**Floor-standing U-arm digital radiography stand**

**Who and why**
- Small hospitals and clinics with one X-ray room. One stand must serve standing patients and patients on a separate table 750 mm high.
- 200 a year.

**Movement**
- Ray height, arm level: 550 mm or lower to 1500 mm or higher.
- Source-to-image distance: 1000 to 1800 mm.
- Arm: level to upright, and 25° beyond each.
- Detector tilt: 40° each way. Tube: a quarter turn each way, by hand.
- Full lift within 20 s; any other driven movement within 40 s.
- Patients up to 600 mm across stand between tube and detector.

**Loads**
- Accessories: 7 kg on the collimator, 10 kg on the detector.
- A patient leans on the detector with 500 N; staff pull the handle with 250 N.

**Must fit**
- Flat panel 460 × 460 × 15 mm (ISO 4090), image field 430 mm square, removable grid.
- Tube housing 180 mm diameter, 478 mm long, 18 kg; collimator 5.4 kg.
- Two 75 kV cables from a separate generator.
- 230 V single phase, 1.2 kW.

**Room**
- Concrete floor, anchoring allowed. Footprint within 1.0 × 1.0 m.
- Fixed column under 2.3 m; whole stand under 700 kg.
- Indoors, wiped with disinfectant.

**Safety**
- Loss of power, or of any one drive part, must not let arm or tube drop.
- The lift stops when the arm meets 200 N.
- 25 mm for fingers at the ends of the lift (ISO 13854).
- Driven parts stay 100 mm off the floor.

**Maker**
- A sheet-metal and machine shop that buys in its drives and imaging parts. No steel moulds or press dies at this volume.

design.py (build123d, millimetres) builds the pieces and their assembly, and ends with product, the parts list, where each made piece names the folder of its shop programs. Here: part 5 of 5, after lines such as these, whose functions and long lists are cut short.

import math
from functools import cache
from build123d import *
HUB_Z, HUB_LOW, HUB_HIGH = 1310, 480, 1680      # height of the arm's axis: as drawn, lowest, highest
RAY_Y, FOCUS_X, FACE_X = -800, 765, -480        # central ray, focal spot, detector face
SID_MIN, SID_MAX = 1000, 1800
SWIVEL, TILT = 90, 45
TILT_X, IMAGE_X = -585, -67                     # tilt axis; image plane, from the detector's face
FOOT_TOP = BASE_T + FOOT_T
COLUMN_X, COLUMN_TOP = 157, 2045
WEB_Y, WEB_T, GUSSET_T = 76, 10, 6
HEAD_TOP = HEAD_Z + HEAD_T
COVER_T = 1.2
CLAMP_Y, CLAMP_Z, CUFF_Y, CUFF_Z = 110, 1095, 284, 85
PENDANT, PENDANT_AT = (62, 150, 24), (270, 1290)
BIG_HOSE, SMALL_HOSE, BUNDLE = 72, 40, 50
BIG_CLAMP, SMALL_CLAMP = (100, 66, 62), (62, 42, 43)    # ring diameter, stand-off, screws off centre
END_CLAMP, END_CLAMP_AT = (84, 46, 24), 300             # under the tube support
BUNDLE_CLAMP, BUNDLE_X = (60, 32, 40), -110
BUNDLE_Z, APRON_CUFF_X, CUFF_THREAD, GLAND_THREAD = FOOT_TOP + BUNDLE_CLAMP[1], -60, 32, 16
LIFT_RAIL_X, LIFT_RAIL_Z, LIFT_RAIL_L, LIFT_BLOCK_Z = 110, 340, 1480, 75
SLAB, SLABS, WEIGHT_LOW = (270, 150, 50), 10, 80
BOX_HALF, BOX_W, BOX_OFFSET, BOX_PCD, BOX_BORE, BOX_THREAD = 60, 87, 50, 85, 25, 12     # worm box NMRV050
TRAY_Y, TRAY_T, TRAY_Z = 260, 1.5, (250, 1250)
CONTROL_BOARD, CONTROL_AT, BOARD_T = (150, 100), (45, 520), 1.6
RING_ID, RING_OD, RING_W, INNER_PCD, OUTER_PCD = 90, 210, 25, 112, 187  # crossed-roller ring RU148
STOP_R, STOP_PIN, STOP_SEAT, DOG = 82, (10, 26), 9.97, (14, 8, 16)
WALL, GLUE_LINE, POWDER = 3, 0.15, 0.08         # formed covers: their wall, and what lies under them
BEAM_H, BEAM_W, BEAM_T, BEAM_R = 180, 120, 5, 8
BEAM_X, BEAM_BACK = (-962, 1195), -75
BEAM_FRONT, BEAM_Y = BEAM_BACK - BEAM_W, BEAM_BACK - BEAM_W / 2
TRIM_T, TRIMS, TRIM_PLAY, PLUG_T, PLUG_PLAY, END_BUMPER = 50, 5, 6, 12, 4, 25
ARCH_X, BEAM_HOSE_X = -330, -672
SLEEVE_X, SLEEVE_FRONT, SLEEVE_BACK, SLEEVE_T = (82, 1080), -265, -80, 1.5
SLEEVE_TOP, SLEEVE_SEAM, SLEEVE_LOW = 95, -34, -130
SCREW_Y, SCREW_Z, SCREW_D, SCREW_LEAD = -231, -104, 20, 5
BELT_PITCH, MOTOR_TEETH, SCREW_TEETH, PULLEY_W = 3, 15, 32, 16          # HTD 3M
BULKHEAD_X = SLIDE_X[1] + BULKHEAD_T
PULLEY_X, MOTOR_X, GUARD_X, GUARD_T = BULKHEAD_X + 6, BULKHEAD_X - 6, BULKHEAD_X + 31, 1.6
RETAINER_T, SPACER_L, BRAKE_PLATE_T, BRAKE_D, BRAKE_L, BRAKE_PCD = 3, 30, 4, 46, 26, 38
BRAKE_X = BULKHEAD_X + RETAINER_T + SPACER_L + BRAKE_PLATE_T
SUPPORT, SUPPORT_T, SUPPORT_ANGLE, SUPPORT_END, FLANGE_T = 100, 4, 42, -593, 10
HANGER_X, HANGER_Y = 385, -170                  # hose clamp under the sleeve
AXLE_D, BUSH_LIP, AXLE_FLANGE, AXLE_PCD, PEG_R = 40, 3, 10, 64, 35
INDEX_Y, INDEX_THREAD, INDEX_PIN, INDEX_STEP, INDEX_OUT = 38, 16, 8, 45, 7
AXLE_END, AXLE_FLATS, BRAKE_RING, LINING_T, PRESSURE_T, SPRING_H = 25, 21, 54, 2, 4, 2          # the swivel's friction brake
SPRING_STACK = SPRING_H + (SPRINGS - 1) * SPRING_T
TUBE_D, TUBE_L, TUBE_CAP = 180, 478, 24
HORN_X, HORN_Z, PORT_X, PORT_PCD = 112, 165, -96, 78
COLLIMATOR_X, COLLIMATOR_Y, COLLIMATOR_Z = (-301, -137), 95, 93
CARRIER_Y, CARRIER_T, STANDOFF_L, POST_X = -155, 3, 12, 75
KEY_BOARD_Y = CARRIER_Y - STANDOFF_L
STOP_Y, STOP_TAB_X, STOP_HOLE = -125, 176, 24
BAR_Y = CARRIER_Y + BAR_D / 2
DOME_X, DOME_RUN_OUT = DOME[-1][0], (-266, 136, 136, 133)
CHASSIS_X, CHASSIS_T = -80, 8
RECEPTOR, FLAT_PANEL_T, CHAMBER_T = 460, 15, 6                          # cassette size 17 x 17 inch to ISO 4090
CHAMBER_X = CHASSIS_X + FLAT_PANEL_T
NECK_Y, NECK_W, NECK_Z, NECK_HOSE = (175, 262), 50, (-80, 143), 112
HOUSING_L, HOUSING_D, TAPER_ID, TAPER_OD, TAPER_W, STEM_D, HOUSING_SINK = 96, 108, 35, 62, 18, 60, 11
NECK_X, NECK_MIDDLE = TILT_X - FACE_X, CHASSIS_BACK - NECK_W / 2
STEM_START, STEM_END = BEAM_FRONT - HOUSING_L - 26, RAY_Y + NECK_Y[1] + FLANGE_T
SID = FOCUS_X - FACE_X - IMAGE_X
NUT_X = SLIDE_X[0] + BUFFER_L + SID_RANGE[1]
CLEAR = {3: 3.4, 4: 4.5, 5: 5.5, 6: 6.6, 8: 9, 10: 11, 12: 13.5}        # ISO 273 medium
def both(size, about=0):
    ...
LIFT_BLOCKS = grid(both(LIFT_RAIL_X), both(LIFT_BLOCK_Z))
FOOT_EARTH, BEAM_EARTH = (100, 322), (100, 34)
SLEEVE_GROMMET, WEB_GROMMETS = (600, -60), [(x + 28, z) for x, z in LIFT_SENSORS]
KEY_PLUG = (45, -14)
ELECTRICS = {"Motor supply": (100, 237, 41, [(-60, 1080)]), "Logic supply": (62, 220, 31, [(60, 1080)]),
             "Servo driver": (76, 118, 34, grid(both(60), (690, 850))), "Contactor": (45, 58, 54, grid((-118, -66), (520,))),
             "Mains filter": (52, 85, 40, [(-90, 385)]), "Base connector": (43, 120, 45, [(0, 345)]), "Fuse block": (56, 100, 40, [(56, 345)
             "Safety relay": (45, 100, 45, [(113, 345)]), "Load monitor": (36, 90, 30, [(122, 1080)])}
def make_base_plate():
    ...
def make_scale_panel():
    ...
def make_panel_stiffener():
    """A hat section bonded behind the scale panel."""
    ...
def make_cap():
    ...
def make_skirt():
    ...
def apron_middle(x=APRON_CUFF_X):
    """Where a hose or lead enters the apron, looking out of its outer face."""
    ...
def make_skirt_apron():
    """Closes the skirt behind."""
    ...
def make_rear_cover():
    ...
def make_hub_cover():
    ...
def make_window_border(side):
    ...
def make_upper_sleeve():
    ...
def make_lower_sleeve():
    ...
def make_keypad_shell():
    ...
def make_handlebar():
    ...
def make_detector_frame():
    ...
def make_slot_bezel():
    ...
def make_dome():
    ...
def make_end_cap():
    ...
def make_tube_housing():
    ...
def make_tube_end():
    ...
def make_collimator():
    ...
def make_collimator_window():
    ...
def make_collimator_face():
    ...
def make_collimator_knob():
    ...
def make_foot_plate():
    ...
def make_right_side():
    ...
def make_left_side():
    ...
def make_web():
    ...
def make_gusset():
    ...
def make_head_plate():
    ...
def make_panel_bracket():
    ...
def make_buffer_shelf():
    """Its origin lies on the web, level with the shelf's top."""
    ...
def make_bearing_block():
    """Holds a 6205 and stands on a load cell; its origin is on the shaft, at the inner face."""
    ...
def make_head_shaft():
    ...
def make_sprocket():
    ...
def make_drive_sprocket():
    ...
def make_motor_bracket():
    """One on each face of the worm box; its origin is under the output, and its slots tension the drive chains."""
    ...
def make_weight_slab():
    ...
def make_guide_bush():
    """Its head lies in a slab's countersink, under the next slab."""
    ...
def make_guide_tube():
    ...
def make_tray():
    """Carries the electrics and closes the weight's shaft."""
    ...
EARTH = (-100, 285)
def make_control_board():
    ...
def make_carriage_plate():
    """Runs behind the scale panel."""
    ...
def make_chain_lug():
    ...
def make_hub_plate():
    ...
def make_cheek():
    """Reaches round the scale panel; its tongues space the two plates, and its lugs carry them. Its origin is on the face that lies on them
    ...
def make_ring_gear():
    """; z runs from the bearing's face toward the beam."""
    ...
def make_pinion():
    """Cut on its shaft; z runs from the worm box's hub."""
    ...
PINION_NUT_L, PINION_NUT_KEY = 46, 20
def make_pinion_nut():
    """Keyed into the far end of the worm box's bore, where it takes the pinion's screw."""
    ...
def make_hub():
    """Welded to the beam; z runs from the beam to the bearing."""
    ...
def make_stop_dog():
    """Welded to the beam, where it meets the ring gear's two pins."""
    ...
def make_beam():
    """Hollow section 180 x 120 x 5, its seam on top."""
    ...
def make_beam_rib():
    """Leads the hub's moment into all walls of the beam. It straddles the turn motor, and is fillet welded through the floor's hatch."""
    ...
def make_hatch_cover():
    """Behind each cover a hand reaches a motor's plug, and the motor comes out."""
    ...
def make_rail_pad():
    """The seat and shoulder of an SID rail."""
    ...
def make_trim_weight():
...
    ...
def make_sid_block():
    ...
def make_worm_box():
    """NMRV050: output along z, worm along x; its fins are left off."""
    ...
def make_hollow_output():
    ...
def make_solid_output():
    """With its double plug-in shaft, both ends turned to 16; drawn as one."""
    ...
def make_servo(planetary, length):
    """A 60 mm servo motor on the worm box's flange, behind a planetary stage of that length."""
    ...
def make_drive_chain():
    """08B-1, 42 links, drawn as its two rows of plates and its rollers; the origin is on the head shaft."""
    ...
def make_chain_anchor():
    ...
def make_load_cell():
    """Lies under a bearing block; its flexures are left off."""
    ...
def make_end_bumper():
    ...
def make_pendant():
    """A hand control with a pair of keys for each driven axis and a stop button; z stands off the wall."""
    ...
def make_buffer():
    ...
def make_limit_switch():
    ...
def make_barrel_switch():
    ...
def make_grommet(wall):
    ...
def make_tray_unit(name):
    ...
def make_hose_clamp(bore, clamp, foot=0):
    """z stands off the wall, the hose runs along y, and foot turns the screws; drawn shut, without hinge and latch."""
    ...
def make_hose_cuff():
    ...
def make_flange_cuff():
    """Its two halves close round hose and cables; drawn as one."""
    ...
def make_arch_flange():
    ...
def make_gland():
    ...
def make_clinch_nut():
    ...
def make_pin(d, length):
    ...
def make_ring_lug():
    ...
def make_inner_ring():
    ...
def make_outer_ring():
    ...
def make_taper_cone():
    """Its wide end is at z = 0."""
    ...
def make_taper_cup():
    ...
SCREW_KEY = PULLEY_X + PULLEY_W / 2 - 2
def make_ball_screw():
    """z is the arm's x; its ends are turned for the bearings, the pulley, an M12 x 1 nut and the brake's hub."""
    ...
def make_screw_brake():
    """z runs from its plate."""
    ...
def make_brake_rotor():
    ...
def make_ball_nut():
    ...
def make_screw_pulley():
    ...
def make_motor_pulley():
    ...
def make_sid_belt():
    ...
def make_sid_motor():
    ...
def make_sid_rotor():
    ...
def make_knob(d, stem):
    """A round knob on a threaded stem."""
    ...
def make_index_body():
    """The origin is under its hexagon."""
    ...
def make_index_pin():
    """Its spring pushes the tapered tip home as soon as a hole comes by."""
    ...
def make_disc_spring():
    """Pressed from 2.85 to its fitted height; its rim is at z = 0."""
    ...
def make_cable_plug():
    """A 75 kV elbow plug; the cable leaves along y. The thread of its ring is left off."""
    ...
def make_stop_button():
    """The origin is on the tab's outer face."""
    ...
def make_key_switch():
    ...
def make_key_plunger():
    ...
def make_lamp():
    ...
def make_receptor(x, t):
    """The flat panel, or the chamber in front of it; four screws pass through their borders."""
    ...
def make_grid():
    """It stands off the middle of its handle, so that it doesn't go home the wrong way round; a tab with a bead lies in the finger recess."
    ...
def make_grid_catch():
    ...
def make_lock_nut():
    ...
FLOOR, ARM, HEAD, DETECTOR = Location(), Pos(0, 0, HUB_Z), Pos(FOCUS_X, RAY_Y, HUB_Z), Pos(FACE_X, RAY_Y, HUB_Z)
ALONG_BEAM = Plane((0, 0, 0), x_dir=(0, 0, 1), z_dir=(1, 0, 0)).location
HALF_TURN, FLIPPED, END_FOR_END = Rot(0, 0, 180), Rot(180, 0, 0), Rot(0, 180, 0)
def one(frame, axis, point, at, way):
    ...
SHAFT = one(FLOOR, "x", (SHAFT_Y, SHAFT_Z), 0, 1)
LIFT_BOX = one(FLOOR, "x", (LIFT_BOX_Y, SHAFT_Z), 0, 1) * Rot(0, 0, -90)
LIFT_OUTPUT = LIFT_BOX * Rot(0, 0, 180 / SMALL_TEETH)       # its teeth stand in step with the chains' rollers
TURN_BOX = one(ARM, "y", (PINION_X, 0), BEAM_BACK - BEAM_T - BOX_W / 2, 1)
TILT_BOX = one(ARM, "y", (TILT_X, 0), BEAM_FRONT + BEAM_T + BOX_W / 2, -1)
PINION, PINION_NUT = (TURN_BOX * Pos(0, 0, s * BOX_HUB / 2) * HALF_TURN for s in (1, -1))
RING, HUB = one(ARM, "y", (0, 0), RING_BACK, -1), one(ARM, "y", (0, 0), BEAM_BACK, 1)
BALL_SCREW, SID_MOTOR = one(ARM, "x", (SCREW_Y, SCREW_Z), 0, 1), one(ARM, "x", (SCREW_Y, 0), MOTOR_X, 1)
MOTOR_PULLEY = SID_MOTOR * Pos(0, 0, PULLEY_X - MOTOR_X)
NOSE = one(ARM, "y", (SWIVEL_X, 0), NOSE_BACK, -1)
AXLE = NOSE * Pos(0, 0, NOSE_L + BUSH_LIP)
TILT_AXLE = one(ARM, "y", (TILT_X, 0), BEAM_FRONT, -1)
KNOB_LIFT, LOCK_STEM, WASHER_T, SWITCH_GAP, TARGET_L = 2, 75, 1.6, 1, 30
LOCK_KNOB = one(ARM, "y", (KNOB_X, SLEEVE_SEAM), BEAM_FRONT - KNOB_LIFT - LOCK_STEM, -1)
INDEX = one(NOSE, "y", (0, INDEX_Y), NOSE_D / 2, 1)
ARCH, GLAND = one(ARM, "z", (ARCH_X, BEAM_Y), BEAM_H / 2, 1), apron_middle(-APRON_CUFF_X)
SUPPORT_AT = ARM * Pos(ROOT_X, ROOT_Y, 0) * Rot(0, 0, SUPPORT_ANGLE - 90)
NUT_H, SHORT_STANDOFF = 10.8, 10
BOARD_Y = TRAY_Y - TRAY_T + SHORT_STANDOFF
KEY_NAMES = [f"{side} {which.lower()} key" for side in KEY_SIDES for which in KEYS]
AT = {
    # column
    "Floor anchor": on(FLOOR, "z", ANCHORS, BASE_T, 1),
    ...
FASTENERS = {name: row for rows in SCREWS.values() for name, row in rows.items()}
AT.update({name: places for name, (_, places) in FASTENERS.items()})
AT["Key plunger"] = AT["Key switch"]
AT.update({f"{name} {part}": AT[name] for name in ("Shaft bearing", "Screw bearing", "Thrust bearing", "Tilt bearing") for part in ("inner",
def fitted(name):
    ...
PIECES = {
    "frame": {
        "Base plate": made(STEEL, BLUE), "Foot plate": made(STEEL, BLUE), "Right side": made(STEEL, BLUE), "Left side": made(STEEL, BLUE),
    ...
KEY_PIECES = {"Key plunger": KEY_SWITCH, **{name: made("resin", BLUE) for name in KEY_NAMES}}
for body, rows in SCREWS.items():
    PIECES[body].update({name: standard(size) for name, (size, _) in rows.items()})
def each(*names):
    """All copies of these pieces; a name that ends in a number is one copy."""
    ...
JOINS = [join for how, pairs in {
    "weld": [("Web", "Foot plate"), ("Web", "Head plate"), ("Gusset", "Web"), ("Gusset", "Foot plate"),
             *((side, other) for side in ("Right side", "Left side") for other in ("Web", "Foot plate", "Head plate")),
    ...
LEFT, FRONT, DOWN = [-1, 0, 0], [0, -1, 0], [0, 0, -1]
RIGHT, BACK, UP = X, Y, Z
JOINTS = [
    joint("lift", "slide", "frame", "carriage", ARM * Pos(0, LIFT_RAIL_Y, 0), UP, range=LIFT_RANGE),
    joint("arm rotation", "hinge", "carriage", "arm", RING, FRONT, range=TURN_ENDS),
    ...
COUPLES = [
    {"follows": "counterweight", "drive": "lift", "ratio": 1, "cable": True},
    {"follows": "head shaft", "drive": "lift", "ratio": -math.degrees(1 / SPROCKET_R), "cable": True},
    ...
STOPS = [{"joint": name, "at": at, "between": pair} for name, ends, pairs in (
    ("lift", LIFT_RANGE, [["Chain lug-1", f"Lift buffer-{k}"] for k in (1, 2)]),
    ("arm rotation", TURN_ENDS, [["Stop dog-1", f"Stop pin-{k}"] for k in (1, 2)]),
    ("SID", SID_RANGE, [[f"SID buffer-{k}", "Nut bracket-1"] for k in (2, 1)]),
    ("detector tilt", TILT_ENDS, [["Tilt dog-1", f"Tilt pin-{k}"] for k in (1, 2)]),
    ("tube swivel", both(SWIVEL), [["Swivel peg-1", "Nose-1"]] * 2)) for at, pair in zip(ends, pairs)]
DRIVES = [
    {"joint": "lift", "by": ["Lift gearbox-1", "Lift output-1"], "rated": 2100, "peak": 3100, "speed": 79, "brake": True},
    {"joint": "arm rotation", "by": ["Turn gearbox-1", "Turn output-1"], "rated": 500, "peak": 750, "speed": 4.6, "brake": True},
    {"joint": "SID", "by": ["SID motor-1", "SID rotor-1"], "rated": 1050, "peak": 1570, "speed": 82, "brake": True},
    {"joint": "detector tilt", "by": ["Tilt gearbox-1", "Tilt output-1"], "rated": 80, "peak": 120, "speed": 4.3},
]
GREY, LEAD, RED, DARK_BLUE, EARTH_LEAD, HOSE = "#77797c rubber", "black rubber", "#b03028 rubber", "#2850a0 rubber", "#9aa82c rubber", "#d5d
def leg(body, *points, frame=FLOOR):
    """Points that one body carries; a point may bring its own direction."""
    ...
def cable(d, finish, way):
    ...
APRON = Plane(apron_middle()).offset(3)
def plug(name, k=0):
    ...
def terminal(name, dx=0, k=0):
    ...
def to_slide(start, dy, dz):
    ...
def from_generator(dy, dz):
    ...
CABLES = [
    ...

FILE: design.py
    *[cable(d, finish, from_generator(13, dz) + leg("slide", (722 + x, -550, 1150)) + leg("tube head", (35 + x, 240, -225), (10 + x, 165, -175), (x, TUBE_D / 2 - 2, -135, FRONT), frame=HEAD))
      for d, finish, dz, x in ((9, LEAD, -7, 0), (4, EARTH_LEAD, -14, 12))],
    cable(6, GREY, to_slide(plug("Keypad"), 18, 5) + leg("slide", (747, -560, 1185), (855, -540, 1180))
          + leg("tube head", (125, 110, -100), (135, -40, -60), (70, -135, -16), (KEY_PLUG[0], KEY_BOARD_Y, KEY_PLUG[1], FRONT), frame=HEAD)),
    cable(5, RED, to_slide(terminal("Safety relay", 6), 21, -2) + leg("slide", (750, -554, 1178), (860, -534, 1174))
          + leg("tube head", (135, 110, -92), (140, -20, -35), (102, -88, -20), (108, -121, -4), (STOP_TAB_X + CARRIER_T - 42, STOP_Y, 0, RIGHT), frame=HEAD)),
    cable(8, LEAD, to_slide(plug("Field lamp"), 3, 6) + leg("slide", (712, -585, 1185))
          + leg("tube head", (-20, 115, -210), (-100, 60, -242), (-180, 5, -221), (-221, 0, -170), (-225, 0, -COLLIMATOR_Z, UP), frame=HEAD)),
]


# ================================================================ Order of assembly
def put(way, travel, *names):
    return {"put": each(*names), "from": way, "travel": travel} if names[0][0] != "@" else {"put": list(names), "from": way, "travel": travel}


def first(*names):
    return {"put": each(*names)}


def led(path, *names):
    return {"put": each(*names), "path": path}


def group(name, way, travel, *steps):
    """Built aside, then put in as one; without a travel, the way is a path."""
    return [{"group": name, "steps": flat(steps)}, put(way, travel, f"@{name}") if travel else {"put": [f"@{name}"], "path": way}]


def flat(steps):
    return [s for step in steps for s in (step if isinstance(step, list) else [step])]


def driven(*names, where=lambda spot: True):
    """Screws, each along its own axis; those that look the same way go in one step."""
    ways = {}
    for name in names:
        for copy, at in zip(each(name), AT[name]):
            if where(at.position):
                way = tuple(round(c, 6) + 0.0 for c in Plane(at).z_dir)
                ways.setdefault((way, float(FASTENERS[name][0].split("x")[1]) + 2), []).append(copy)
    return [{"put": copies, "from": list(way), "travel": travel} for (way, travel), copies in ways.items()]


def bearing(way, travel, name, k):
    return put(way, travel, f"{name} inner-{k}", f"{name} outer-{k}")


def wound(name):
    return {"put": each(name), "in_place": "wound"}


COLUMN_STEPS = [
    first("Base plate"),
    group("column", UP, 50, first("Foot plate"), put(UP, 30, "Web"), put(FRONT, 80, "Gusset"), put(UP, 30, "Head plate"), put(RIGHT, 60, "Right side"), put(LEFT, 60, "Left side")),
    driven("Foot screw"), put(UP, 30, "Floor anchor"), put(UP, 10, "Earth lug-2"), driven("Foot earth screw"),
    *[led([[0, 0, 14], [30, 0, 0], [0, 200, 0]], name) for name in ("Cord grip", "Bundle screw")],
    put(FRONT, 60, "Lift rail"), driven("Lift rail screw"),
    *[led([[0, 0, LIFT_RAIL_Z - HUB_Z - z - 50], [0, -100, 0]], *(f"Lift block-{k + 1}" for k, (_, at) in enumerate(LIFT_BLOCKS) if at == z)) for z in both(LIFT_BLOCK_Z)[::-1]],
    *[group(f"buffer {k}", FRONT, 60, first(f"Buffer shelf-{k}"), put(way, 12, f"Lift buffer-{k}")) for k, way in ((1, UP), (2, DOWN))], driven("Shelf screw"),
    put(FRONT, 20, "Lift switch"), driven("Lift switch screw"), put(FRONT, 20, "Web grommet"),
    group("counterweight", BACK, 300, put(UP, 20, "Weight slab-1"), put(UP, 30, "Guide bush-1", "Guide bush-2"), *[put(UP, 20, c) for c in each("Weight slab")[1:-1]],
          put(UP, 30, "Guide bush-3", "Guide bush-4"), put(UP, 20, f"Weight slab-{SLABS}"),
          driven("Tie rod"), put(DOWN, 25, "Tie nut-3", "Tie nut-4"), put(UP, 40, "Tie nut-1", "Tie nut-2"), put(UP, 30, "Weight anchor")),
    put(UP, HEAD_TOP, "Guide tube"), put(UP, 30, "Guide washer", "Load cell"), driven("Guide screw", "Cell screw"),
    group("head shaft", UP, 160, first("Head shaft"), put(BACK, 10, "Sprocket key"), put(LEFT, 110, "Sprocket-1"), put(RIGHT, 110, "Sprocket-2"), put(RIGHT, 60, "Sprocket-3"),
          put(LEFT, 60, "Sprocket-4"), driven("Sprocket screw"),
          bearing(RIGHT, 20, "Shaft bearing", 1), bearing(LEFT, 20, "Shaft bearing", 2), put(RIGHT, 20, "Bearing block-1"), put(LEFT, 20, "Bearing block-2")),
    driven("Block screw"),
    group("lift drive", BACK, 200, first("Lift gearbox", "Lift motor", "Lift output"), put(LEFT, 50, "Motor bracket-1"), put(RIGHT, 50, "Motor bracket-2"), driven("Lift box screw"),
          put(list(Plane(LIFT_OUTPUT).x_dir), 8, "Drive key"), put(RIGHT, 30, "Drive sprocket-1"), put(LEFT, 30, "Drive sprocket-2"), driven("Drive sprocket screw")),
    driven("Motor bracket screw"), wound("Drive chain"),
    group("carriage", FRONT, 80, first("Carriage plate"), put(BACK, 20, "Chain lug"), driven("Lug screw", "Chain bolt"), put(UP, 35, "Lug nut"), put(UP, 25, "Lug anchor")),
    driven("Lift block screw"), put(FRONT, 60, "Panel bracket"), led([[0, 0, 70], [0, -80, 0]], "Bracket screw"),
    group("scale panel", FRONT, 30, first("Scale panel"), put(BACK, 20, "Panel stiffener")), driven("Panel screw"),
    put(RIGHT, 20, "Cheek-1"), put(LEFT, 20, "Cheek-2"), driven("Cheek screw", where=lambda spot: spot.Y > 0),
    group("electrics", BACK, 150, first("Tray"), put(FRONT, 14, "Tray standoff"), *[put(list(Plane(at).z_dir), 5, c) for c, at in zip(each("Tray nut"), AT["Tray nut"])],
          put(BACK, 20, *ELECTRICS), driven("Unit screw"), put(BACK, 10, "Control board"), driven("Board screw"),
          put(FRONT, 14, "Earth stud"), put(BACK, 14, "Earth lug-1"), put(BACK, 14, "Earth nut")),
    driven("Tray screw"), led([[3, 0, 0], [0, 0, 20], [80, 0, 0]], "Flange cuff"), driven("Cuff screw"), led([[0, 0, 24], [0, -600, 0]], "Skirt"), driven("Skirt screw"),
]
# The arm is built on a bench, and slides onto the cheeks' lugs, which carry it while its screws go in.
ARM_STEPS = group(
    "arm", FRONT, 60, first("Beam"), put(LEFT, 950, "Beam rib-1"), put(RIGHT, 1140, "Beam rib-2"), put(BACK, 20, "Hub", "Stop dog"), put(FRONT, 20, "Rail pad"),
    group("turn drive", [[0, -4, 0], [-1120, 0, 0]], None, first("Turn gearbox", "Turn motor", "Turn output"),
          group("pinion nut", FRONT, 50, first("Pinion nut"), put(LEFT, 10, "Nut key"))), driven("Turn box screw"),
    led([[0, 4, 0], [-620, 0, 0]], "Tilt gearbox", "Tilt motor", "Tilt output"),
    put(BACK, 15, "Turn switch", "Beam grommet-1", "Beam lug"), put(FRONT, 15, "Beam grommet-2"), driven("Turn switch screw", "Beam earth screw"), put(BACK, 60, "Hub cover"), driven("Hub cover screw"),
    group("pinion", BACK, 90, first("Pinion"), put(LEFT, 10, "Pinion key")), driven("Pinion screw"),
    group("ring gear", BACK, 60, first("Ring gear"), put(FRONT, 30, "Stop pin")), put(BACK, 30, "Hub bearing inner", "Hub bearing outer"), driven("Inner ring screw"),
    group("hub plate", BACK, 50, first("Hub plate"), put(FRONT, 10, "Target nut"), driven("Turn target")), driven("Outer ring screw"),
    group("tilt axle", FRONT, 70, first("Tilt axle"), put(LEFT, 20, "Tilt dog"), put(FRONT, 20, "Stem"), put(FRONT, 20, "Stem flange"), bearing(BACK, 160, "Tilt bearing", 1),
          group("tilt housing", BACK, 160, first("Tilt housing"), put(FRONT, 20, "Tilt pin")), bearing(BACK, 90, "Tilt bearing", 2), put(BACK, 70, "Lock nut"), put(RIGHT, 10, "Tilt key"),
          put(UP, 45, "Tilt switch-1"), put(DOWN, 45, "Tilt switch-2"), put(UP, 15, "Switch nut-1"), put(DOWN, 15, "Switch nut-2")),
    put(FRONT, 380, "Housing screw"), *[put(LEFT, TRIMS * TRIM_T + 20, c) for c in each("Trim weight")[::-1]], put(RIGHT, 20, "End plug-1"), put(LEFT, 20, "End plug-2"), driven("Plug screw"),
    put(DOWN, 15, "Beam cuff", "Hatch cover-1"), put(BACK, 15, "Hatch cover-2"), put(UP, 15, "Arch flange"), driven("Hatch screw", "Arch screw"),
    put(FRONT, 30, "SID rail"), driven("SID rail screw"), put(RIGHT, 800, "SID block-1", "SID block-2"), put(RIGHT, 600, "SID block-3", "SID block-4"), put(RIGHT, 20, "End bumper"),
    group("ball screw", DOWN, 60, first("Ball screw", "Ball nut"), put(RIGHT, 450, "Nut bracket"), driven("Nut screw")), driven("Nut bracket screw"),
    group("slide plate", FRONT, 40, first("Slide plate"), put(DOWN, 15, "SID switch"), driven("SID switch screw")), driven("SID block screw"), bearing(LEFT, 15, "Screw bearing", 1),
    group("idle end", LEFT, 45, first("Idle bulkhead"), put(RIGHT, 12, "SID buffer-1")), led([[-36, 0, 0], [0, -80, 0]], "Idle screw"),
    group("drive end", RIGHT, 380, first("Drive bulkhead"), put(LEFT, 12, "SID buffer-2"), put(LEFT, 40, "SID motor", "SID rotor"), put(RIGHT, 5, "Motor washer"), driven("SID motor screw"),
          put(RIGHT, 30, "Motor pulley")),
    driven("Bulkhead screw"), bearing(RIGHT, 75, "Thrust bearing", 1), bearing(RIGHT, 65, "Thrust bearing", 2), put(RIGHT, 55, "Bearing retainer"), driven("Retainer screw"),
    put(BACK, 6, "Pulley key"), put(RIGHT, 55, "Screw pulley"), put(RIGHT, 35, "Pulley nut"), driven("Pulley screw"), put(RIGHT, 50, "SID belt"),
    put(RIGHT, 55, "Belt guard"), driven("Guard screw"), put(RIGHT, 35, "Brake spacer"), put(RIGHT, 25, "Brake plate"), driven("Spacer screw"),
    put(RIGHT, 20, "Screw brake", "Brake rotor"), driven("Brake screw"),
    group("tube support", FRONT, 30, first("Root flange"), put(FRONT, 20, "Tube support"), put(FRONT, 20, "Nose plate")), driven("Root screw"),
) + driven("Cheek screw", where=lambda spot: spot.Y < 0)
DETECTOR_STEPS = group(
    "detector", FRONT, 30, first("Chassis"), put(LEFT, 20, "Neck block"), driven("Neck screw"), put(BACK, 15, "Stem dowel"),
    put(RIGHT, 20, "Flat panel"), put(RIGHT, 10, "Exposure sensor"), driven("Chamber screw"), put(RIGHT, 40, "Grid rail", "Grid catch"), driven("Catch screw"),
    group("face", RIGHT, 20, first("Face frame"), put(RIGHT, 10, "Front plate")), driven("Grid rail screw"),
    group("front frame", RIGHT, 90, first("Detector frame"), put(LEFT, 45, "Frame post"), put(LEFT, 10, "Slot bezel")), driven("Frame screw"),
    group("dome", LEFT, 280, first("Dome"), put(RIGHT, 70, "Dome lug"), put(LEFT, 10, "End cap")), driven("Dome screw"),
    put(BACK, 15, "Neck cuff"), put(FRONT, 520, "Grid"),
) + driven("Stem screw")
HEAD_STEPS = [
    group("swivel", FRONT, 30, first("Nose"), put(FRONT, 30, "Swivel bush-1"), put(BACK, 30, "Swivel bush-2"),
          group("axle", FRONT, 100, first("Tube axle"), put(BACK, 15, "Swivel peg")),
          group("brake", BACK, 15, first("Pressure washer"), put(FRONT, 5, "Friction washer")), *[put(BACK, 10, c) for c in each("Disc spring")],
          put(BACK, 10, "Axle washer"), driven("Axle screw"),
          put(UP, 40, "Index body", "Index knob")),
    driven("Nose screw"), group("cradle", FRONT, 20, first("Cradle plate"), put(FRONT, 20, "Saddle"), driven("Saddle screw")), driven("Cradle screw"),
    put(FRONT, 120, "X-ray tube", "Tube end"), put(FRONT, 120, "Ring cap"), driven("Ring screw"), put(RIGHT, 60, "Cable plug"), put(LEFT, 10, "Port adapter"), put(LEFT, 70, "Port screw"),
    put(LEFT, 40, "Collimator", "Collimator face", "Collimator window", "Collimator knob"), driven("Collar screw"),
    group("keypad", FRONT, 150, first("Keypad carrier"), put(BACK, 15, "Keypad standoff"), put(BACK, 15, "Keypad post"), driven("Post screw"),
          group("handlebar", BACK, 70, first("Handlebar"), put(LEFT, 86, "Bar plug")), driven("Bar screw"),
          group("key board", FRONT, 10, first("Key board"), put(FRONT, 10, "Key switch", "Key plunger", "Lamp")), driven("Key board screw"),
          put(FRONT, 10, *KEY_NAMES),
          group("shell", FRONT, 160, first("Keypad shell"), put(BACK, 30, "Shell boss")), driven("Shell screw"), put(RIGHT, 70, "Stop button"), put(LEFT, 45, "Stop nut")),
    driven("Post set screw"),
]
COVER_STEPS = [
    group("upper sleeve", UP, 140, first("Upper sleeve"), put(FRONT, 10, "Upper border")), driven("Upper sleeve screw"),
    group("lower sleeve", DOWN, 110, first("Lower sleeve"), put(FRONT, 10, "Lower border"), put(UP, 5, "Hanger nut"), put(FRONT, 10, "Sleeve grommet")), driven("Lower sleeve screw"),
    put(FRONT, 80, "Lock knob"), put(DOWN, 10, "Hose hanger", "End hose clamp"), put(DOWN, 120, "Hanger screw", "End clamp screw"),
    put(RIGHT, 10, "Right hose clamp"), put(LEFT, 10, "Left hose clamp"), driven("Right clamp screw", "Left clamp screw"), put(RIGHT, 30, "Pendant"),
    group("apron", BACK, 120, first("Skirt apron"), put(list(APRON.z_dir), 15, "Apron cuff", "Pendant gland"), put(list(-APRON.z_dir), 12, "Cuff nut", "Gland nut")),
    put(BACK, 30, "Rear cover"), put(UP, 130, "Cap"), driven("Rear screw"),
]

# Only displays the movements; the control board itself moves one axis at a time, 400 W at most
SHOW = [
    {"move": {"SID": SID_MAX - SID, "lift": 200}, "seconds": 1.2},
    {"move": {"SID": SID_MIN + 100 - SID, "lift": -150}, "seconds": 1.2},
    {"move": {"arm rotation": 90}, "seconds": 1.6},
    {"move": {"arm rotation": 65, "detector tilt": 25}, "seconds": 1},
    {"move": {"arm rotation": 0, "detector tilt": 0, "SID": 0, "lift": 0}, "seconds": 1.6},
    {"move": {"index": INDEX_OUT}, "seconds": 0.3},
    {"move": {"tube swivel": SWIVEL}, "seconds": 0.9},
    {"move": {"index": 0}, "seconds": 0.2},
]


if __name__ == "__main__":
    assembly = Compound(children=[
        FLOOR * make_base_plate(),  # Base plate-1
        *[at * make_anchor() for at in AT["Floor anchor"]],  # Floor anchor
        FLOOR * make_foot_plate(),  # Foot plate-1
        FLOOR * make_right_side(),  # Right side-1
        FLOOR * make_left_side(),  # Left side-1
        FLOOR * make_web(),  # Web-1
        *[at * make_gusset() for at in AT["Gusset"]],  # Gusset
        FLOOR * make_head_plate(),  # Head plate-1
        *[at * make_panel_bracket() for at in AT["Panel bracket"]],  # Panel bracket
        FLOOR * make_scale_panel(),  # Scale panel-1
        FLOOR * make_panel_stiffener(),  # Panel stiffener-1
        FLOOR * make_cap(),  # Cap-1
        FLOOR * make_skirt(),  # Skirt-1
        FLOOR * make_skirt_apron(),  # Skirt apron-1
        FLOOR * make_rear_cover(),  # Rear cover-1
        *[at * make_lift_rail() for at in AT["Lift rail"]],  # Lift rail
        *[at * make_buffer_shelf() for at in AT["Buffer shelf"]],  # Buffer shelf
        *[at * make_buffer() for at in AT["Lift buffer"]],  # Lift buffer
        *[at * make_limit_switch() for at in AT["Lift switch"]],  # Lift switch
        *[at * make_grommet(WEB_T) for at in AT["Web grommet"]],  # Web grommet
        *[at * make_guide_tube() for at in AT["Guide tube"]],  # Guide tube
        *[at * ring(CLEAR[6], 22, 2) for at in AT["Guide washer"]],  # Guide washer
        *[at * make_load_cell() for at in AT["Load cell"]],  # Load cell
        *[at * make_bearing_block() for at in AT["Bearing block"]],  # Bearing block
        *[at * ring(33.6, 52, 15) for at in AT["Shaft bearing"]],  # Shaft bearing outer
        *[at * ring(25, 33.6, 15) for at in AT["Shaft bearing"]],  # Shaft bearing inner
        SHAFT * make_head_shaft(),  # Head shaft-1
        *[at * make_sprocket() for at in AT["Sprocket"]],  # Sprocket
        *[at * parallel_key(8, 7, 28) for at in AT["Sprocket key"]],  # Sprocket key
        *[at * make_motor_bracket() for at in AT["Motor bracket"]],  # Motor bracket
        LIFT_BOX * make_worm_box(),  # Lift gearbox-1
        LIFT_BOX * make_servo(0, 150),  # Lift motor-1
        LIFT_OUTPUT * make_solid_output(),  # Lift output-1
        *[at * parallel_key(5, 5, 22) for at in AT["Drive key"]],  # Drive key
        *[at * make_drive_sprocket() for at in AT["Drive sprocket"]],  # Drive sprocket
        *[at * make_drive_chain() for at in AT["Drive chain"]],  # Drive chain
        FLOOR * make_tray(),  # Tray-1
        *[at * make_clinch_nut() for at in AT["Tray nut"]],  # Tray nut
        *[at * ring(3, 4.2, SHORT_STANDOFF) for at in AT["Tray standoff"]],  # Tray standoff
        one(FLOOR, "y", CONTROL_AT, BOARD_Y, 1) * make_control_board(),  # Control board-1
        *[at * make_tray_unit("Motor supply") for at in AT["Motor supply"]],  # Motor supply
        *[at * make_tray_unit("Logic supply") for at in AT["Logic supply"]],  # Logic supply
        *[at * make_tray_unit("Servo driver") for at in AT["Servo driver"]],  # Servo driver
        *[at * make_tray_unit("Contactor") for at in AT["Contactor"]],  # Contactor
        *[at * make_tray_unit("Mains filter") for at in AT["Mains filter"]],  # Mains filter
        *[at * make_tray_unit("Base connector") for at in AT["Base connector"]],  # Base connector
        *[at * make_tray_unit("Fuse block") for at in AT["Fuse block"]],  # Fuse block
        *[at * make_tray_unit("Safety relay") for at in AT["Safety relay"]],  # Safety relay
        *[at * make_tray_unit("Load monitor") for at in AT["Load monitor"]],  # Load monitor
        one(FLOOR, "y", EARTH, TRAY_Y - TRAY_T, 1) * turned((0, 0), (2, 0), (2, 12), (0, 12)),  # Earth stud-1
        *[at * make_ring_lug() for at in AT["Earth lug"]],  # Earth lug
        one(FLOOR, "y", EARTH, TRAY_Y + 0.8, 1) * nut(4, 7, 3.2),  # Earth nut-1
        one(FLOOR, "x", (CLAMP_Y, CLAMP_Z), COLUMN_X, 1) * Rot(0, 0, 90) * make_hose_clamp(BIG_HOSE + 1, BIG_CLAMP),  # Right hose clamp-1
        one(FLOOR, "x", (CLAMP_Y, CLAMP_Z), -COLUMN_X, -1) * Rot(0, 0, 90) * make_hose_clamp(SMALL_HOSE + 1, SMALL_CLAMP),  # Left hose clamp-1
        one(FLOOR, "x", (CUFF_Y, CUFF_Z), COLUMN_X, 1) * make_flange_cuff(),  # Flange cuff-1
        Pos(BUNDLE_X, CUFF_Y, FOOT_TOP) * Rot(0, 0, 90) * make_hose_clamp(BUNDLE - 2, BUNDLE_CLAMP),  # Cord grip-1
        apron_middle() * make_hose_cuff(),  # Apron cuff-1
        apron_middle() * Pos(0, 0, -COVER_T - 5) * nut(CUFF_THREAD, 38, 5),  # Cuff nut-1
        GLAND * make_gland(),  # Pendant gland-1
        GLAND * Pos(0, 0, -COVER_T - 5) * nut(GLAND_THREAD, 22, 5),  # Gland nut-1
        one(FLOOR, "x", PENDANT_AT, COLUMN_X, 1) * make_pendant(),  # Pendant-1
        *[at * make_weight_slab() for at in AT["Weight slab"]],  # Weight slab
        *[at * make_guide_bush() for at in AT["Guide bush"]],  # Guide bush
        *[at * nut(12, 18, NUT_H) for at in AT["Tie nut"]],  # Tie nut
        *[at * make_chain_anchor() for at in AT["Weight anchor"]],  # Weight anchor
        *[at * make_lift_block() for at in AT["Lift block"]],  # Lift block
        ARM * make_carriage_plate(),  # Carriage plate-1
        ARM * make_chain_lug(),  # Chain lug-1
        *[at * nut(12, 18, NUT_H) for at in AT["Lug nut"]],  # Lug nut
        *[at * make_chain_anchor() for at in AT["Lug anchor"]],  # Lug anchor
        *[at * make_cheek() for at in AT["Cheek"]],  # Cheek
        ARM * make_hub_plate(),  # Hub plate-1
        RING * make_outer_ring(),  # Hub bearing outer-1
        RING * make_inner_ring(),  # Hub bearing inner-1
        RING * Pos(0, 0, RING_W) * make_ring_gear(),  # Ring gear-1
        *[at * make_pin(*STOP_PIN) for at in AT["Stop pin"]],  # Stop pin
        *[at * nut(10, 16, 8.4) for at in AT["Target nut"]],  # Target nut
        HUB * make_hub(),  # Hub-1
        ARM * make_stop_dog(),  # Stop dog-1
        one(ARM, "y", BEAM_EARTH, BEAM_BACK, 1) * Rot(0, 0, 90) * make_ring_lug(),  # Beam lug-1
        HUB * Pos(0, 0, POWDER) * make_hub_cover(),  # Hub cover-1
        ARM * make_beam(),  # Beam-1
        *[at * make_beam_rib() for at in AT["Beam rib"]],  # Beam rib
        *[at * make_trim_weight() for at in AT["Trim weight"]],  # Trim weight
        *[at * make_end_plug() for at in AT["End plug"]],  # End plug
        ARM * make_end_bumper(),  # End bumper-1
        *[at * make_rail_pad() for at in AT["Rail pad"]],  # Rail pad
        *[at * make_hatch_cover() for at in AT["Hatch cover"]],  # Hatch cover
        one(ARM, "z", (BEAM_HOSE_X, BEAM_Y), -BEAM_H / 2, -1) * make_hose_cuff(),  # Beam cuff-1
        ARCH * make_arch_flange(),  # Arch flange-1
        TURN_BOX * make_worm_box(),  # Turn gearbox-1
        TURN_BOX * make_servo(60, 125),  # Turn motor-1
        TURN_BOX * HALF_TURN * make_hollow_output(),  # Turn output-1
        PINION * make_pinion(),  # Pinion-1
        PINION * Pos(BOX_BORE / 2 - 4, 0, -22) * parallel_key(8, 7, 36),  # Pinion key-1
        PINION_NUT * make_pinion_nut(),  # Pinion nut-1
        PINION_NUT * Pos(BOX_BORE / 2 - 4, 0, PINION_NUT_KEY) * parallel_key(8, 7, 28),  # Nut key-1
        *[at * make_limit_switch() for at in AT["Turn switch"]],  # Turn switch
        *[at * make_grommet(BEAM_T) for at in AT["Beam grommet"]],  # Beam grommet
        *[at * make_sid_rail() for at in AT["SID rail"]],  # SID rail
        ARM * make_nut_bracket(),  # Nut bracket-1
        BALL_SCREW * Pos(0, 0, NUT_X) * make_ball_nut(),  # Ball nut-1
        BALL_SCREW * make_ball_screw(),  # Ball screw-1
        *[at * ring(15, 20.4, 9) for at in AT["Screw bearing"]],  # Screw bearing inner
        *[at * ring(20.4, 32, 9) for at in AT["Screw bearing"]],  # Screw bearing outer
        *[at * ring(15, 20.4, 9) for at in AT["Thrust bearing"]],  # Thrust bearing inner
        *[at * ring(20.4, 32, 9) for at in AT["Thrust bearing"]],  # Thrust bearing outer
        BALL_SCREW * Pos(0, 0, BULKHEAD_X) * make_bearing_retainer(),  # Bearing retainer-1
        BALL_SCREW * Pos(3.5, 0, SCREW_KEY) * parallel_key(4, 4, 14),  # Pulley key-1
        BALL_SCREW * Pos(0, 0, PULLEY_X) * make_screw_pulley(),  # Screw pulley-1
        BALL_SCREW * Pos(0, 0, PULLEY_X + PULLEY_W) * nut(12, 18, 6),  # Pulley nut-1
        ARM * Pos(PULLEY_X, SCREW_Y, SCREW_Z) * ALONG_BEAM * make_sid_belt(),  # SID belt-1
        ARM * make_belt_guard(),  # Belt guard-1
        *[at * ring(5.3, 8, SPACER_L) for at in AT["Brake spacer"]],  # Brake spacer
        BALL_SCREW * Pos(0, 0, BRAKE_X - BRAKE_PLATE_T) * make_brake_plate(),  # Brake plate-1
        BALL_SCREW * Pos(0, 0, BRAKE_X) * make_screw_brake(),  # Screw brake-1
        BALL_SCREW * make_brake_rotor(),  # Brake rotor-1
        SID_MOTOR * make_sid_motor(),  # SID motor-1
        SID_MOTOR * make_sid_rotor(),  # SID rotor-1
        *[at * ring(4.3, 12, WASHER_T) for at in AT["Motor washer"]],  # Motor washer
        MOTOR_PULLEY * make_motor_pulley(),  # Motor pulley-1
        *[at * make_sid_block() for at in AT["SID block"]],  # SID block
        ARM * make_slide_plate(),  # Slide plate-1
        ARM * make_idle_bulkhead(),  # Idle bulkhead-1
        ARM * make_drive_bulkhead(),  # Drive bulkhead-1
        *[at * make_buffer() for at in AT["SID buffer"]],  # SID buffer
        *[at * make_limit_switch() for at in AT["SID switch"]],  # SID switch
        ARM * make_upper_sleeve(),  # Upper sleeve-1
        ARM * make_lower_sleeve(),  # Lower sleeve-1
        ARM * make_window_border(1),  # Upper border-1
        ARM * make_window_border(-1),  # Lower border-1
        one(ARM, "y", SLEEVE_GROMMET, SLEEVE_FRONT, -1) * make_grommet(SLEEVE_T),  # Sleeve grommet-1
        *[at * make_clinch_nut() for at in AT["Hanger nut"]],  # Hanger nut
        one(ARM, "z", (HANGER_X, HANGER_Y), SLEEVE_LOW, -1) * make_hose_clamp(BIG_HOSE + 1, BIG_CLAMP),  # Hose hanger-1
        LOCK_KNOB * make_knob(8, LOCK_STEM),  # Lock knob-1
        ARM * make_root_flange(),  # Root flange-1
        SUPPORT_AT * make_tube_support(),  # Tube support-1
        one(SUPPORT_AT, "z", (END_CLAMP_AT, 0), -SUPPORT / 2, -1) * Rot(0, 0, 90) * make_hose_clamp(BIG_HOSE + 1, END_CLAMP, 90),  # End hose clamp-1
        NOSE * Pos(0, 0, -FLANGE_T) * make_nose_plate(),  # Nose plate-1
        NOSE * make_nose(),  # Nose-1
        *[at * make_swivel_bush() for at in AT["Swivel bush"]],  # Swivel bush
        INDEX * make_index_body(),  # Index body-1
        INDEX * make_index_pin(),  # Index knob-1
        AXLE * make_tube_axle(),  # Tube axle-1
        AXLE * Pos(0, -PEG_R, -10) * make_pin(8, 20),  # Swivel peg-1
        AXLE * Pos(0, 0, BRAKE_Z - LINING_T) * ring(AXLE_END + 0.5, BRAKE_RING, LINING_T),  # Friction washer-1
        AXLE * Pos(0, 0, SPRING_STACK - AXLE_L) * make_pressure_washer(),  # Pressure washer-1
        *[at * make_disc_spring() for at in AT["Disc spring"]],  # Disc spring
        AXLE * Pos(0, 0, -AXLE_L - 5) * make_axle_washer(),  # Axle washer-1
        HEAD * make_cradle_plate(),  # Cradle plate-1

        *[at * make_saddle() for at in AT["Saddle"]],  # Saddle
        *[at * make_ring_cap() for at in AT["Ring cap"]],  # Ring cap
        HEAD * make_tube_housing(),  # X-ray tube-1
        *[at * make_tube_end() for at in AT["Tube end"]],  # Tube end
        *[at * make_cable_plug() for at in AT["Cable plug"]],  # Cable plug
        one(HEAD, "x", (0, 0), PORT_X, -1) * make_port_adapter(),  # Port adapter-1
        HEAD * make_collimator(),  # Collimator-1
        HEAD * make_collimator_face(),  # Collimator face-1
        HEAD * make_collimator_window(),  # Collimator window-1
        *[at * make_collimator_knob() for at in AT["Collimator knob"]],  # Collimator knob
        *[at * make_keypad_post() for at in AT["Keypad post"]],  # Keypad post
        HEAD * make_keypad_carrier(),  # Keypad carrier-1
        HEAD * Pos(0, BAR_Y, 0) * make_handlebar(),  # Handlebar-1
        *[at * make_bar_plug() for at in AT["Bar plug"]],  # Bar plug
        *[at * ring(3, 4.2, STANDOFF_L) for at in AT["Keypad standoff"]],  # Keypad standoff
        one(HEAD, "y", (0, 0), KEY_BOARD_Y, -1) * make_key_board(),  # Key board-1
        *[at * make_key_switch() for at in AT["Key switch"]],  # Key switch
        *[at * make_key_plunger() for at in AT["Key switch"]],  # Key plunger
        *[at * make_lamp() for at in AT["Lamp"]],  # Lamp
        HEAD * make_key("Inner", 1),  # Upper inner key-1
        HEAD * make_key("Middle", 1),  # Upper middle key-1
        HEAD * make_key("Outer", 1),  # Upper outer key-1
        HEAD * make_key("Inner", -1),  # Lower inner key-1
        HEAD * make_key("Middle", -1),  # Lower middle key-1
        HEAD * make_key("Outer", -1),  # Lower outer key-1
        HEAD * make_keypad_shell(),  # Keypad shell-1
        *[at * make_shell_boss() for at in AT["Shell boss"]],  # Shell boss
        one(HEAD, "x", (STOP_Y, 0), STOP_TAB_X + CARRIER_T, 1) * make_stop_button(),  # Stop button-1
        one(HEAD, "x", (STOP_Y, 0), STOP_TAB_X, -1) * nut(16, 24, 8),  # Stop nut-1
        TILT_BOX * make_worm_box(),  # Tilt gearbox-1
        TILT_BOX * make_servo(60, 90),  # Tilt motor-1
        TILT_BOX * make_hollow_output(),  # Tilt output-1
        TILT_AXLE * make_tilt_housing(),  # Tilt housing-1
        *[at * make_pin(*STOP_PIN) for at in AT["Tilt pin"]],  # Tilt pin
        *[at * make_barrel_switch() for at in AT["Tilt switch"]],  # Tilt switch
        *[at * nut(8, 13, 4) for at in AT["Switch nut"]],  # Switch nut
        *[at * make_taper_cup() for at in AT["Tilt bearing"]],  # Tilt bearing outer
        *[at * make_taper_cone() for at in AT["Tilt bearing"]],  # Tilt bearing inner
        TILT_AXLE * make_tilt_axle(),  # Tilt axle-1
        TILT_AXLE * Pos(0, 0, HOUSING_L + 3) * make_tilt_dog(),  # Tilt dog-1
        TILT_AXLE * Pos(0, 0, 4) * make_lock_nut(),  # Lock nut-1
        TILT_AXLE * Pos(BOX_BORE / 2 - 4, 0, -BEAM_T - 22) * parallel_key(8, 7, 36),  # Tilt key-1
        one(ARM, "y", (TILT_X, 0), STEM_START, -1) * make_stem(),  # Stem-1
        one(ARM, "y", (TILT_X, 0), STEM_END, -1) * make_stem_flange(),  # Stem flange-1
        DETECTOR * make_neck_block(),  # Neck block-1
        *[at * make_pin(8, 20) for at in AT["Stem dowel"]],  # Stem dowel
        one(DETECTOR, "y", (NECK_MIDDLE, NECK_HOSE), NECK_Y[1], 1) * make_hose_cuff(),  # Neck cuff-1
        DETECTOR * make_chassis(),  # Chassis-1
        DETECTOR * make_receptor(CHASSIS_X, FLAT_PANEL_T),  # Flat panel-1
        DETECTOR * make_receptor(CHAMBER_X, CHAMBER_T),  # Exposure sensor-1
        *[at * make_grid_rail() for at in AT["Grid rail"]],  # Grid rail
        DETECTOR * make_grid_catch(),  # Grid catch-1
        DETECTOR * make_grid(),  # Grid-1
        DETECTOR * make_face_frame(),  # Face frame-1
        DETECTOR * make_detector_frame(),  # Detector frame-1
        DETECTOR * make_front_plate(),  # Front plate-1
        DETECTOR * make_slot_bezel(),  # Slot bezel-1
        *[at * make_frame_post() for at in AT["Frame post"]],  # Frame post
        DETECTOR * make_dome(),  # Dome-1
        *[at * make_dome_lug() for at in AT["Dome lug"]],  # Dome lug
        one(DETECTOR, "x", (0, 0), DOME_X - GLUE_LINE, -1) * make_end_cap(),  # End cap-1
        *fitted("Foot screw"),  # Foot screw
        *fitted("Lift rail screw"),  # Lift rail screw
        *fitted("Shelf screw"),  # Shelf screw
        *fitted("Lift switch screw"),  # Lift switch screw
        *fitted("Guide screw"),  # Guide screw
        *fitted("Cell screw"),  # Cell screw
        *fitted("Block screw"),  # Block screw
        *fitted("Lift box screw"),  # Lift box screw
        *fitted("Motor bracket screw"),  # Motor bracket screw
        *fitted("Bracket screw"),  # Bracket screw
        *fitted("Panel screw"),  # Panel screw
        *fitted("Rear screw"),  # Rear screw
        *fitted("Skirt screw"),  # Skirt screw
        *fitted("Tray screw"),  # Tray screw
        *fitted("Unit screw"),  # Unit screw
        *fitted("Board screw"),  # Board screw
        *fitted("Bundle screw"),  # Bundle screw
        *fitted("Foot earth screw"),  # Foot earth screw
        *fitted("Cuff screw"),  # Cuff screw
        *fitted("Right clamp screw"),  # Right clamp screw
        *fitted("Left clamp screw"),  # Left clamp screw
        *fitted("Sprocket screw"),  # Sprocket screw
        *fitted("Drive sprocket screw"),  # Drive sprocket screw
        *fitted("Tie rod"),  # Tie rod
        *fitted("Lift block screw"),  # Lift block screw
        *fitted("Lug screw"),  # Lug screw
        *fitted("Chain bolt"),  # Chain bolt
        *fitted("Cheek screw"),  # Cheek screw
        *fitted("Turn target"),  # Turn target
        *fitted("Outer ring screw"),  # Outer ring screw
        *fitted("Inner ring screw"),  # Inner ring screw
        *fitted("Beam earth screw"),  # Beam earth screw
        *fitted("Turn box screw"),  # Turn box screw
        *fitted("Turn switch screw"),  # Turn switch screw
        *fitted("Hub cover screw"),  # Hub cover screw
        *fitted("Plug screw"),  # Plug screw
        *fitted("Hatch screw"),  # Hatch screw
        *fitted("Arch screw"),  # Arch screw
        *fitted("SID rail screw"),  # SID rail screw
        *fitted("Nut screw"),  # Nut screw
        *fitted("Nut bracket screw"),  # Nut bracket screw
        *fitted("Housing screw"),  # Housing screw
        *fitted("Pinion screw"),  # Pinion screw
        *fitted("SID block screw"),  # SID block screw
        *fitted("Idle screw"),  # Idle screw
        *fitted("Bulkhead screw"),  # Bulkhead screw
        *fitted("Retainer screw"),  # Retainer screw
        *fitted("Spacer screw"),  # Spacer screw
        *fitted("Brake screw"),  # Brake screw
        *fitted("SID motor screw"),  # SID motor screw
        *fitted("Guard screw"),  # Guard screw
        *fitted("End clamp screw"),  # End clamp screw
        *fitted("SID switch screw"),  # SID switch screw
        *fitted("Root screw"),  # Root screw
        *fitted("Nose screw"),  # Nose screw
        *fitted("Upper sleeve screw"),  # Upper sleeve screw
        *fitted("Lower sleeve screw"),  # Lower sleeve screw
        *fitted("Hanger screw"),  # Hanger screw
        *fitted("Pulley screw"),  # Pulley screw
        *fitted("Axle screw"),  # Axle screw
        *fitted("Cradle screw"),  # Cradle screw
        *fitted("Saddle screw"),  # Saddle screw
        *fitted("Ring screw"),  # Ring screw
        *fitted("Port screw"),  # Port screw
        *fitted("Collar screw"),  # Collar screw
        *fitted("Post screw"),  # Post screw
        *fitted("Post set screw"),  # Post set screw
        *fitted("Bar screw"),  # Bar screw
        *fitted("Key board screw"),  # Key board screw
        *fitted("Shell screw"),  # Shell screw
        *fitted("Stem screw"),  # Stem screw
        *fitted("Neck screw"),  # Neck screw
        *fitted("Chamber screw"),  # Chamber screw
        *fitted("Grid rail screw"),  # Grid rail screw
        *fitted("Catch screw"),  # Catch screw
        *fitted("Frame screw"),  # Frame screw
        *fitted("Dome screw"),  # Dome screw
    ])
    product = {
        "name": "U-arm digital radiography stand",
        "yearly": 200,
        "pieces": {name: row if "bought" in row else {"folder": name.lower().replace(" ", "_"), **row} for rows in (*PIECES.values(), KEY_PIECES) for name, row in rows.items()},
        "bodies": {**{body: each(*rows) for body, rows in PIECES.items()}, **{name.lower(): each(name, plunger) for name, plunger in zip(KEY_NAMES, each("Key plunger"))}},
        "joins": JOINS,
        "joints": JOINTS,
        "couples": COUPLES,
        "stops": STOPS,
        "drives": DRIVES,
        "tools": [{"on": "Collimator-1", "at": [FOCUS_X + COLLIMATOR_X[0], RAY_Y, HUB_Z], "payload_kg": 7},
                  {"on": "Front plate-1", "at": [FACE_X, RAY_Y, HUB_Z], "payload_kg": 10}],
        "cables": CABLES,
        "order": flat([*COLUMN_STEPS, *ARM_STEPS, *DETECTOR_STEPS, *HEAD_STEPS, *COVER_STEPS]),
        "show": SHOW,
        "stands": False,
        "mounted": each("Base plate", "Floor anchor"),
        "spec": {"grams": 600000, "volts": 230, "watts": 1200,
                 "loads": [{"on": "Handlebar-1", "newtons": 250, "way": FRONT}, {"on": "Chassis-1", "newtons": 500, "way": LEFT},
                           {"on": "Front plate-1", "newtons": 500, "way": LEFT}]},
    }
